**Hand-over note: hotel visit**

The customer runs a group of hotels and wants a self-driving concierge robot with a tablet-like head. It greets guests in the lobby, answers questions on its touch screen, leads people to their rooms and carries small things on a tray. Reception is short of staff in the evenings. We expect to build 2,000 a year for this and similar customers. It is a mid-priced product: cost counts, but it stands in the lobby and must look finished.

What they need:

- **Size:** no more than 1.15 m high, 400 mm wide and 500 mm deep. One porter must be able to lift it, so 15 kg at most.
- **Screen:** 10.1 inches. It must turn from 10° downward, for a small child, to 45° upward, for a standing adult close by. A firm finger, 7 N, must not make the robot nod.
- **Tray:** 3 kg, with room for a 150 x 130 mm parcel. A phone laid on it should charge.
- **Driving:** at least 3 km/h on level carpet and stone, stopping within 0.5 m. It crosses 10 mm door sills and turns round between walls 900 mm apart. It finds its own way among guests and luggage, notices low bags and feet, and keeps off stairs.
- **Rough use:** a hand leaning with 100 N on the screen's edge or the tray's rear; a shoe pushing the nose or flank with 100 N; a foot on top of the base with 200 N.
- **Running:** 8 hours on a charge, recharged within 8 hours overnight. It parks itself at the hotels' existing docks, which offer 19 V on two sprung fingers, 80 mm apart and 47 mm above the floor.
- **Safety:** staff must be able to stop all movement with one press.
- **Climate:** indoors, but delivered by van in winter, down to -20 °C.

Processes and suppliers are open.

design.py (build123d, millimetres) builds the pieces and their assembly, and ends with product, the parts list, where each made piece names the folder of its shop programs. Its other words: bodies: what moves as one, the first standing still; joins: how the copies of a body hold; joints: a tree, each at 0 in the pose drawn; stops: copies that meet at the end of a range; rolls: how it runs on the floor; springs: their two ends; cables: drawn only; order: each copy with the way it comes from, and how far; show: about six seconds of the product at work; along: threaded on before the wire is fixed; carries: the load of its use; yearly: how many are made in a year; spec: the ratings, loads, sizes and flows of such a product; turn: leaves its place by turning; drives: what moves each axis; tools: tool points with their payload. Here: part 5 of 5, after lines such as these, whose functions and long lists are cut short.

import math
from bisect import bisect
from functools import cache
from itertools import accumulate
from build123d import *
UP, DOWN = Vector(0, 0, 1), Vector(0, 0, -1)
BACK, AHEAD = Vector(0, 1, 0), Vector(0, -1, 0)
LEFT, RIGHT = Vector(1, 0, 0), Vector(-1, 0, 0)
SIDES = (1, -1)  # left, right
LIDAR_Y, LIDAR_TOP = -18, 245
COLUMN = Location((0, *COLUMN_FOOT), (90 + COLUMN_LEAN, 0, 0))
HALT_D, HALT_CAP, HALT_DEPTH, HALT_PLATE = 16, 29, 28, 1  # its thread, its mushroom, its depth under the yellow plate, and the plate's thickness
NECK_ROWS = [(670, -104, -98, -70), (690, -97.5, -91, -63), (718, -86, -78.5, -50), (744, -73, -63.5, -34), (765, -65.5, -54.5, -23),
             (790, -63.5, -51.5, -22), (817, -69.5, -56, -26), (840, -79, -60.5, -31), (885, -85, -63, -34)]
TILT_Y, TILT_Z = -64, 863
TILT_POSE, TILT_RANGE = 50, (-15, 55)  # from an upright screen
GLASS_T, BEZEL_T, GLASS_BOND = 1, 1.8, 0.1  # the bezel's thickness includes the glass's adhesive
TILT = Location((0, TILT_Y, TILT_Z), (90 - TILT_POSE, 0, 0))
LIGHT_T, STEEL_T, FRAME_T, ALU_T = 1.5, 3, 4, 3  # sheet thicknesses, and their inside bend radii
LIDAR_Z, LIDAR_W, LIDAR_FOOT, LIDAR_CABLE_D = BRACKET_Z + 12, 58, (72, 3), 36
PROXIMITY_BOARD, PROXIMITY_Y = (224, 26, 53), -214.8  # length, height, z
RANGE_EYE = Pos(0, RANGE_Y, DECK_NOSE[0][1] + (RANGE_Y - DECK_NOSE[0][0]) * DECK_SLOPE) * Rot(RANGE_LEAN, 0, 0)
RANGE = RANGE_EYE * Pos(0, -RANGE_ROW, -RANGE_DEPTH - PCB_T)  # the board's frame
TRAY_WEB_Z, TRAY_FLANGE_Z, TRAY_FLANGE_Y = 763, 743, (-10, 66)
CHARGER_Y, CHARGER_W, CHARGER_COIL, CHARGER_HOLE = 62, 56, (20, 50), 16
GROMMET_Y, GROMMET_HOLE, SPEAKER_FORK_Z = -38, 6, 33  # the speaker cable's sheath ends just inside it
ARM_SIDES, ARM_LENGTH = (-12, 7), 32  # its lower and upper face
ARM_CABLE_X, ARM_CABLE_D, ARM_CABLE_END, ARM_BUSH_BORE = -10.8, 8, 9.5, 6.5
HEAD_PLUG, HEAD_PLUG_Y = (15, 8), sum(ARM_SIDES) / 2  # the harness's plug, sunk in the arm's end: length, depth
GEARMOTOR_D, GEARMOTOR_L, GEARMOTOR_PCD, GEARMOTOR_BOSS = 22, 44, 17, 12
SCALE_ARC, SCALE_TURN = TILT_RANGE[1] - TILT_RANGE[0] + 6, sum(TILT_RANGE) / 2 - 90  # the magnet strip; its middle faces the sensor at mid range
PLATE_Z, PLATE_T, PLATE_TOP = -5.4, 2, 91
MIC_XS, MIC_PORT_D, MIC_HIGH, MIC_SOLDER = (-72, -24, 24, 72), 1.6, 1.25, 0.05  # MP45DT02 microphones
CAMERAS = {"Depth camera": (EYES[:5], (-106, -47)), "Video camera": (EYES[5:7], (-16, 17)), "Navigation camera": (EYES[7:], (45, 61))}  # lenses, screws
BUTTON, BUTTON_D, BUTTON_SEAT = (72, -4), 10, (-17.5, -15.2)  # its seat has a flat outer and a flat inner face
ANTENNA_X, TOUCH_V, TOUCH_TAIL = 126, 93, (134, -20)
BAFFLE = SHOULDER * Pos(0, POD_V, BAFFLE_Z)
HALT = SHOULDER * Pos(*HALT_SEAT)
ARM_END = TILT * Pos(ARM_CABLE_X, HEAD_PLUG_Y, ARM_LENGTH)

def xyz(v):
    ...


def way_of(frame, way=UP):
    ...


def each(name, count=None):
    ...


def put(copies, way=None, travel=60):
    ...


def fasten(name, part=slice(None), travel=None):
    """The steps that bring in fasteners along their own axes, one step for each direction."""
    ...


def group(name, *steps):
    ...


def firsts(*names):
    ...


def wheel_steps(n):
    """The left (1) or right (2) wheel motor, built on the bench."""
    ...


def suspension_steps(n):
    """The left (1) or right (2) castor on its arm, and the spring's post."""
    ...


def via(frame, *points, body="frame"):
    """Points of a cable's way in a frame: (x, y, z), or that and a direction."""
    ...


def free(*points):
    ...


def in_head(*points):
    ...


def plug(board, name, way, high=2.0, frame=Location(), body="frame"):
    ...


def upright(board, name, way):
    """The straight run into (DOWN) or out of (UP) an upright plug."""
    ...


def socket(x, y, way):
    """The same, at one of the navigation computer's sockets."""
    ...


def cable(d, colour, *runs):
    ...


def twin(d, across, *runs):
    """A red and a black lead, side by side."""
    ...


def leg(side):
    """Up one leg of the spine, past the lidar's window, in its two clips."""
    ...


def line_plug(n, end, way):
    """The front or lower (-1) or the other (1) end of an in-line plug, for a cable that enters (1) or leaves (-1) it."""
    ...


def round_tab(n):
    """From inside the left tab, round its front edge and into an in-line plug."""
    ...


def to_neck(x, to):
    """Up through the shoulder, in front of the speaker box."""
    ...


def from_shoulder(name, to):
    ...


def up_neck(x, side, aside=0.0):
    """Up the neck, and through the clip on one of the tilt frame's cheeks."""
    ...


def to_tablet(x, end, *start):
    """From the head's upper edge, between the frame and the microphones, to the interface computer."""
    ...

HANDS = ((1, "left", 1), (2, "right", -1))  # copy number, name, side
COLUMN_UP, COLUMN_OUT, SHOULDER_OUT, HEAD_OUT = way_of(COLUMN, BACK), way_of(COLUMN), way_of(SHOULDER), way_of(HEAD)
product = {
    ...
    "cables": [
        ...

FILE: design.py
        *twin(1.8, LEFT, plug("Range board", "bus", BACK, 1.4), via(RANGE, (0, 16, 2.2, BACK)),
              free((-3, -128, 141.5, BACK), (-16, -96, 139), (-30, -66, 136, BACK), (-34, -54, 123, DOWN), (-32, -68, 110, AHEAD), (-20, -100, 104), (-14, -113, 90, DOWN)),
              upright("Motor board", "range", DOWN)),
        *twin(1.8, LEFT, plug("Proximity board", "bus", BACK, 1.4),
              free((14, PROXIMITY_Y - 1.4, 69, UP), (17, -207, 87), (22, -185, 100, BACK), (28, -135, 102, BACK), (38, -100, 108, BACK), (36, -84, 124, UP),
                   (30, -100, 138, AHEAD), (24, -113, 122, DOWN), (22, -113, 100, DOWN)), upright("Motor board", "proximity", DOWN)),
        cable(3, "black", free((-6, LIDAR_Y, LIDAR_Z, DOWN), (-6, LIDAR_Y, 140, DOWN), (-38, -8, 105)), socket(-43, 0, DOWN)),
        # The column: floor camera and data up the left leg, each from an in-line plug outside the tab; supply up the right, from the power board's rear edge
        cable(3, "black", socket(43, 16, UP), free((56, -4, 93)), round_tab(2)),
        cable(3, "black", line_plug(2, 1, -1), free((97, -3, 101), (96, 15, 104), (80, 27, 106, RIGHT), (61, 14, 111), (61, -8, 130)),
              via(COLUMN, (75, -62, -9), (80.5, -42, -8.3, BACK), (80.5, 50, -8.3, BACK), (62, 76, -13), (44, 78, -15), (32, 79, -15, RIGHT))),
        cable(4.5, "blue", socket(43, 0, UP), free((52, -22, 103)), round_tab(1)),
        cable(4.5, "blue", line_plug(1, 1, -1), free((95.5, 10, 111, BACK), (80, 26, 116, RIGHT), (62, 11, 122), (63, -2, 134)), via(COLUMN, (76, -62, -17)), leg(1),
              via(COLUMN, (68, 152, -19), (40, 178, -19)), plug("Shoulder board", "data", BACK, 2.5)),
        cable(5, "red", upright("Power board", "column", UP), free((-33, 80, 102, AHEAD), (-48, 30, 108), (-62, -2, 126)), via(COLUMN, (-76, -62, -17)), leg(-1),
              via(COLUMN, (-69, 152, -18), (-42, 178, -18)), plug("Shoulder board", "supply", BACK, 3)),
        # The neck: tilt motor, its Hall sensors, the encoder, and the head's harness, which twists in the hollow hub.
        # That is threaded from the knuckle's arm with its lower ends crimped, and then gets its housing
        *(cable(3, "black", from_shoulder(name, x), up_neck(x, 1, aside), free((x - 2, -58, 838), (x, TILT_Y, TILT_Z - GEARMOTOR_D / 2 + 0.3, UP)))
          for name, x, aside in (("tilt motor", 42, -1.5), ("tilt Hall", 38.5, 1.5))),
        cable(2, "grey", from_shoulder("tilt encoder", 33),
              free((36, -62, 722), (44, -47, 752), (41, -37, 785), (26, -34, 822), (4, -36.5, 842), (0, -37.4, 852.5, UP))),
        # The emergency stop's, past the left side of the speaker box
        cable(2, "yellow", plug("Shoulder board", "stop", LEFT, 2.5), via(COLUMN, (69, 252, -17, BACK), (71, 355, -17, BACK)), free((72, -97, 620), (73, -84, 665)),
              via(HALT, (0, -14, -42), (0, 0, HALT_PLATE - HALT_DEPTH, UP))),
        cable(3, "black", from_shoulder("head", -40), up_neck(-41, -1), free((-43, -60, 846), (-33, TILT_Y, TILT_Z - 2, LEFT), (-21, TILT_Y, TILT_Z - 2, LEFT)),
              via(TILT, (ARM_CABLE_X - 2, HEAD_PLUG_Y, 8, UP), (ARM_CABLE_X, HEAD_PLUG_Y, ARM_LENGTH - HEAD_PLUG[1], UP), body="head")),
        cable(3, "black", via(ARM_END, (0, HEAD_PLUG[0] / 2, 2.5, BACK), body="head"), in_head((-19, -13, -12), (-28, 0.5, -12.5, BACK))),
        # Speakers, six cores, by an in-line plug and a loop to hold the under cover by; phone charger
        cable(3, "black", plug("Shoulder board", "speakers", BACK, 2.5), via(COLUMN, (-40, 300, -17, BACK), (-62, 355, -16)), free((-82, -96, 604)), line_plug(3, -1, 1)),

        cable(3, "black", line_plug(3, 1, -1), free((-73, -84, 666, LEFT), (-62, -82, 650, DOWN), (-58, -84, 618), (-42, -85, 600, LEFT), (-24, -85, 620), (-10, -85, 668)),
              via(BAFFLE, (-2, -49, 49), (0, GROMMET_Y, 40, DOWN), (0, GROMMET_Y, SPEAKER_FORK_Z, DOWN))),
        # Inside the box its three pairs part: to the woofer, and to the left and the right midrange, each of which feeds its tweeter's capacitor
        *twin(0.9, LEFT, via(BAFFLE, (0, GROMMET_Y + 0.9, SPEAKER_FORK_Z, DOWN), (0, -33, 19), (0, -22, 9))),
        *(lead for k in SIDES for lead in twin(0.9, way_of(BAFFLE, BACK),
                                               via(BAFFLE, (k * 0.6, GROMMET_Y - 0.4, SPEAKER_FORK_Z, DOWN), (k * 12, -37, 18), (k * 28, -28, 13), (k * 38, -22, 12.3)))),
        *(lead for k in SIDES for lead in twin(1.2, SHOULDER_OUT, via(BAFFLE, (k * 47, -13, 12.3), (k * 47, 2, 11.3), (k * 46, 17.5, 6.8)))),
        cable(2.4, "black", plug("Shoulder board", "charger", AHEAD, 2.5),
              via(COLUMN, (-18, 192, -19, AHEAD), (-10, 184, -13, LEFT), (-2, 192, -6, BACK), (-2, 280, -6, BACK)), to_neck(-2, 12),
              free((12, -64, 714), (11, -36, 744), (8, -5, 756, BACK), (2, 52, 756, BACK), (0, CHARGER_Y, TRAY_WEB_Z + ALU_T, UP))),
        # In the head: flat cables of cameras, touch strip, panel and glass; microphones, antennas, and the button, with a loop to close the shell by
        *(cable(0.5, "black", to_tablet(x, end, (start, 75.5, -9.9))) for start, x, end in ((-66, -62, -30), (-8, -10, -20), (55, 56, 36))),
        cable(0.5, "black", to_tablet(25, 25, (25, TOUCH_V, -3.1, DOWN), (25, 92.5, -8.2), (25, 86, -9.2))),
        cable(0.5, "black", in_head((-86, 20, PLATE_Z, (1, 0, -0.5)), (-80, 20, -8.4), (-70, 20, -9.8), (-50, 20, -10.3, LEFT))),
        cable(0.5, "black", in_head((*TOUCH_TAIL, -GLASS_T, DOWN), (131.5, -20, -4.4), (120, -20, -7), (112, -20, -8.6), (80, -19, -9.6), (56, -10, -9.8), (40, -1, -10.3))),
        cable(1.2, "black", plug("Microphone board", "sound", AHEAD, 1.4, body="head"), in_head((0, 51, -13), (0, 44, -11))),
        cable(1.2, "black", in_head((BUTTON[0] - BUTTON_D / 2, BUTTON[1] - 1, -11), (60, -22, -12), (46, -38, -12.5, RIGHT), (34, -24, -12.5, BACK),
                                    (48, -8, -12.5), (57, 6, -12, BACK), (43, 14, -12.5, RIGHT))),
        *(cable(1, "black", in_head((k * (ANTENNA_X - 1), 30, -3.1, DOWN), (k * 120, 30, -8.4), (k * 108, 30, -9.6), (k * 50, 30, -10.3))) for k in SIDES),
    ],
    "order": [
        # On the bench: the base's groups
        *wheel_steps(1), *wheel_steps(2), *suspension_steps(1), *suspension_steps(2),
        group("lidar bracket", put("Lidar bracket-1"), *fasten("Bracket nut"), *fasten("Lidar standoff")),
        group("battery", put("Battery cradle-1"), put("Battery pad-1", UP), put("Battery-1", UP, 40)),
        group("boards", put("Board carrier-1"), *fasten("Carrier nut"), *fasten("Board standoff"),
              put(firsts("Motor board", "Navigation computer", "Power board"), UP, 20), *fasten("Board screw")),
        group("strap", put("Battery strap-1"), put("Battery pad-2", DOWN)),
        group("range sensors", put("Range bracket-1"), *fasten("Range standoff"), put("Range board-1", way_of(RANGE), 10), *fasten("Range board screw")),
        group("deck", put("Deck-1"), put("@range sensors", DOWN, 30), *fasten("Range bracket screw"), put("Range window-1", way_of(RANGE_EYE), 10)),
        group("front", put("Front insert-1"), put("Proximity board-1", BACK, 25), *fasten("Proximity screw")),
        group("rear", put("Rear cover-1"), put(each("Charging contact", 2), BACK, 20), *fasten("Contact screw")),
        group("tub", put("Floor pan-1"), put("Side cover left-1", LEFT, 30), put("Side cover right-1", RIGHT, 30),
              put("@rear", BACK, 30), put("@front", AHEAD, 30), *fasten("Tab screw")),
        # Spine, tilt unit and speakers
        group("spine", put("Spine-1"), *fasten("Spine nut"), *fasten("Rib nut"), *fasten("Spine standoff"), put(each("Cable clip", 4), COLUMN_OUT, 20),
              put("Shoulder board-1", COLUMN_OUT, 30), *fasten("Shoulder board screw"),
              put("Floor camera-1", COLUMN_OUT, 30), *fasten("Floor camera screw"), put("Window liner-1", COLUMN_OUT), *fasten("Liner screw")),
        group("tray bracket", put("Tray bracket-1"), *fasten("Tray nut"), *fasten("Tilt foot nut"), put("Phone charger-1", UP, 20)),
        group("knuckle", put("Knuckle-1"), put("Tolerance ring-1", LEFT, 35), put("Clutch hub-1", LEFT, 35), put("Friction ring-1", LEFT, 35), put("Arm bush-1", HEAD_OUT, 25), put("Head plug-1", HEAD_OUT, 15),
              put(firsts("Motor bearing inner ring", "Motor bearing outer ring"), LEFT, 10),
              put(firsts("Hub bearing inner ring", "Hub bearing outer ring"), RIGHT, 15), put("Tilt magnet-1", way_of(TILT * Rot(SCALE_TURN, 0, 0), BACK), 10)),
        group("tilt motor", put("Motor sleeve-1"), put(firsts("Tilt gearmotor", "Gearmotor shaft"), LEFT, 45), *fasten("Gearmotor screw")),
        group("harness hub", put("Harness hub-1"), put("Harness bush-1", RIGHT, 20), put("Hub wave washer-1", LEFT, 10)),
        group("tilt unit", put("Tilt frame-1"), put("@knuckle", UP, 45), put("@tilt motor", LEFT, 45), put("@harness hub", RIGHT, 15),
              *fasten("Flange screw"), put("Tilt encoder-1", BACK, 10), *fasten("Tilt encoder screw"),
              put("Cable clip-5", LEFT, 10), put("Cable clip-6", RIGHT, 10)),
        group("speaker box", put("Speaker box-1"), put([*each("Passive radiator", 2), "Grommet-1"], SHOULDER_OUT, 10)),
        group("speakers", put("Baffle-1"), put("Woofer-1", -SHOULDER_OUT, 30), *fasten("Woofer screw"),
              put(each("Midrange driver", 2) + each("Tweeter", 2), -SHOULDER_OUT, 20), put("@speaker box", SHOULDER_OUT, 30)),
        group("under cover", put("Under cover-1"), put("Grille cloth-1", SHOULDER_OUT), put("@speakers", SHOULDER_OUT), *fasten("Baffle screw")),
        group("shoulder shell", put("Shoulder shell-1"), put("Stop plate-1", SHOULDER_OUT, 20), put("Emergency stop-1", SHOULDER_OUT, 45), put("Stop nut-1", -SHOULDER_OUT, 35)),
        # The head's groups
        group("head shell", put("Head shell-1"), put("Power button-1", -HEAD_OUT, 12), put(["Button nut-1", *each("Microphone seal", len(MIC_XS))], HEAD_OUT, 10)),
        group("head frame", put("Head frame-1"), put(firsts("Thermal pad", "Head socket"), -HEAD_OUT, 10), put(firsts("Interface computer", "Microphone board", *CAMERAS), -HEAD_OUT, 15),
              *fasten("Computer screw"), *fasten("Camera screw"), *fasten("Microphone screw")),
        group("bezel", put("Bezel-1"), *fasten("Bezel insert"), put([*each("Antenna", 2), "Touch strip-1"], -HEAD_OUT, 10), put("Touch glass-1", HEAD_OUT, 10)),
        # The head is wired from behind, while its shell is off, and tested as a whole
        group("whole head", put("@head frame"), put("Display panel-1", HEAD_OUT, 10), put("@bezel", HEAD_OUT, 10), *fasten("Bezel screw"),
              put("@head shell", -HEAD_OUT, 35), *fasten("Head shell screw")),
        # On the line: the base. Its leads are plugged from above, before the lidar bracket goes on
        put("Chassis-1"), *fasten("Cradle nut"), *fasten("Strap nut"), *fasten("Pan nut"), *fasten("Roller nut"), *fasten("Clamp pin"),
        *(put([f"Roller sleeve-{n}", f"Nose roller-{n}"], RIGHT * k, 15) for n, _, k in HANDS), *fasten("Roller screw"),
        put(each("Rebound washer", 2), UP, 10), put("@castor 1", UP), put("@castor 2", UP), *fasten("Swing pin", travel=38), *fasten("Swing nut", travel=10), *fasten("Rest pin"),
        put(each("Castor spring", 2), UP, 20), put("@post 1", UP, 65), put("@post 2", UP, 65), *fasten("Post nut", travel=10),
        put("@boards", UP, 110), *fasten("Carrier screw"), put(each("Line plug", 2), LEFT, 10),
        put(each("Axle seat", 2), UP, 20), put("@wheel 1", UP, 15), put("@wheel 2", UP, 15), put(each("Axle saddle", 2), UP, 20), *fasten("Clamp screw"),
        put("@strap", UP, 45), *fasten("Strap screw"), put("@battery", DOWN, 80), *fasten("Cradle screw"),
        put("@lidar bracket", UP, 70), *fasten("Bracket pin"), *fasten("Bracket screw"), put("Lidar-1", UP, 20),
        put("Base shell-1", UP, 230), *fasten("Shell screw"), put("@deck", UP, 125), *fasten("Lidar screw"), put("Lidar collar-1", UP, 80),
        put("@spine", COLUMN_UP, 200), *fasten("Spine pin"), *fasten("Spine screw"),
        # The upper frame, its covers, and the head
        put("Shoulder rib-1", LEFT, 20), put("Shoulder rib-2", RIGHT, 20), *fasten("Rib pin"), *fasten("Rib screw"), put("Line plug-3", LEFT, 10),
        put("@tray bracket", UP, 30), *fasten("Tray pin"), *fasten("Tray screw"), put("@tilt unit", UP, 20), *fasten("Tilt foot pin"), *fasten("Tilt foot screw"),
        put("Column front-1", COLUMN_OUT), put("Column rear-1", -COLUMN_OUT), *fasten("Column screw"), *fasten("Leg screw"),
        put("@shoulder shell", UP, 360), *fasten("Lip screw"), *fasten("Rear lip screw"),
        put("@under cover", -SHOULDER_OUT, 90), *fasten("Under cover screw"),
        put("Neck rear-1", (0, 1, 1), 50),
        {"put": ["Neck front-1"], "turn": {"at": [0, NECK_ROWS[0][1], NECK_ROWS[0][0]], "axis": xyz(LEFT), "angle": 8}, "path": [[0, 2.5, 8], [0, -60, 0]]}, *fasten("Neck screw"),
        put("@whole head", HEAD_OUT, 25), *fasten("Arm screw"), put("Tray mat-1", UP, 20),
        # Last, from below: the black covers. Their upper edge is led round behind the castors
        {"put": ["@tub"], "path": [[0, 0, -58], [0, 12, -14], [0, 0, -85]]}, *fasten("Pan screw"),
    ],
    "show": [
        {"move": {"roll": 350}, "seconds": 1.6},
        {"move": {"tilt": -28}, "seconds": 0.8},
        {"move": {"tilt": TILT_RANGE[0] - TILT_POSE}, "seconds": 1},
        {"move": {"tilt": TILT_RANGE[1] - TILT_POSE}, "seconds": 1.6},
        {"move": {"roll": 600, "tilt": 0}, "seconds": 1.2},
    ],
}
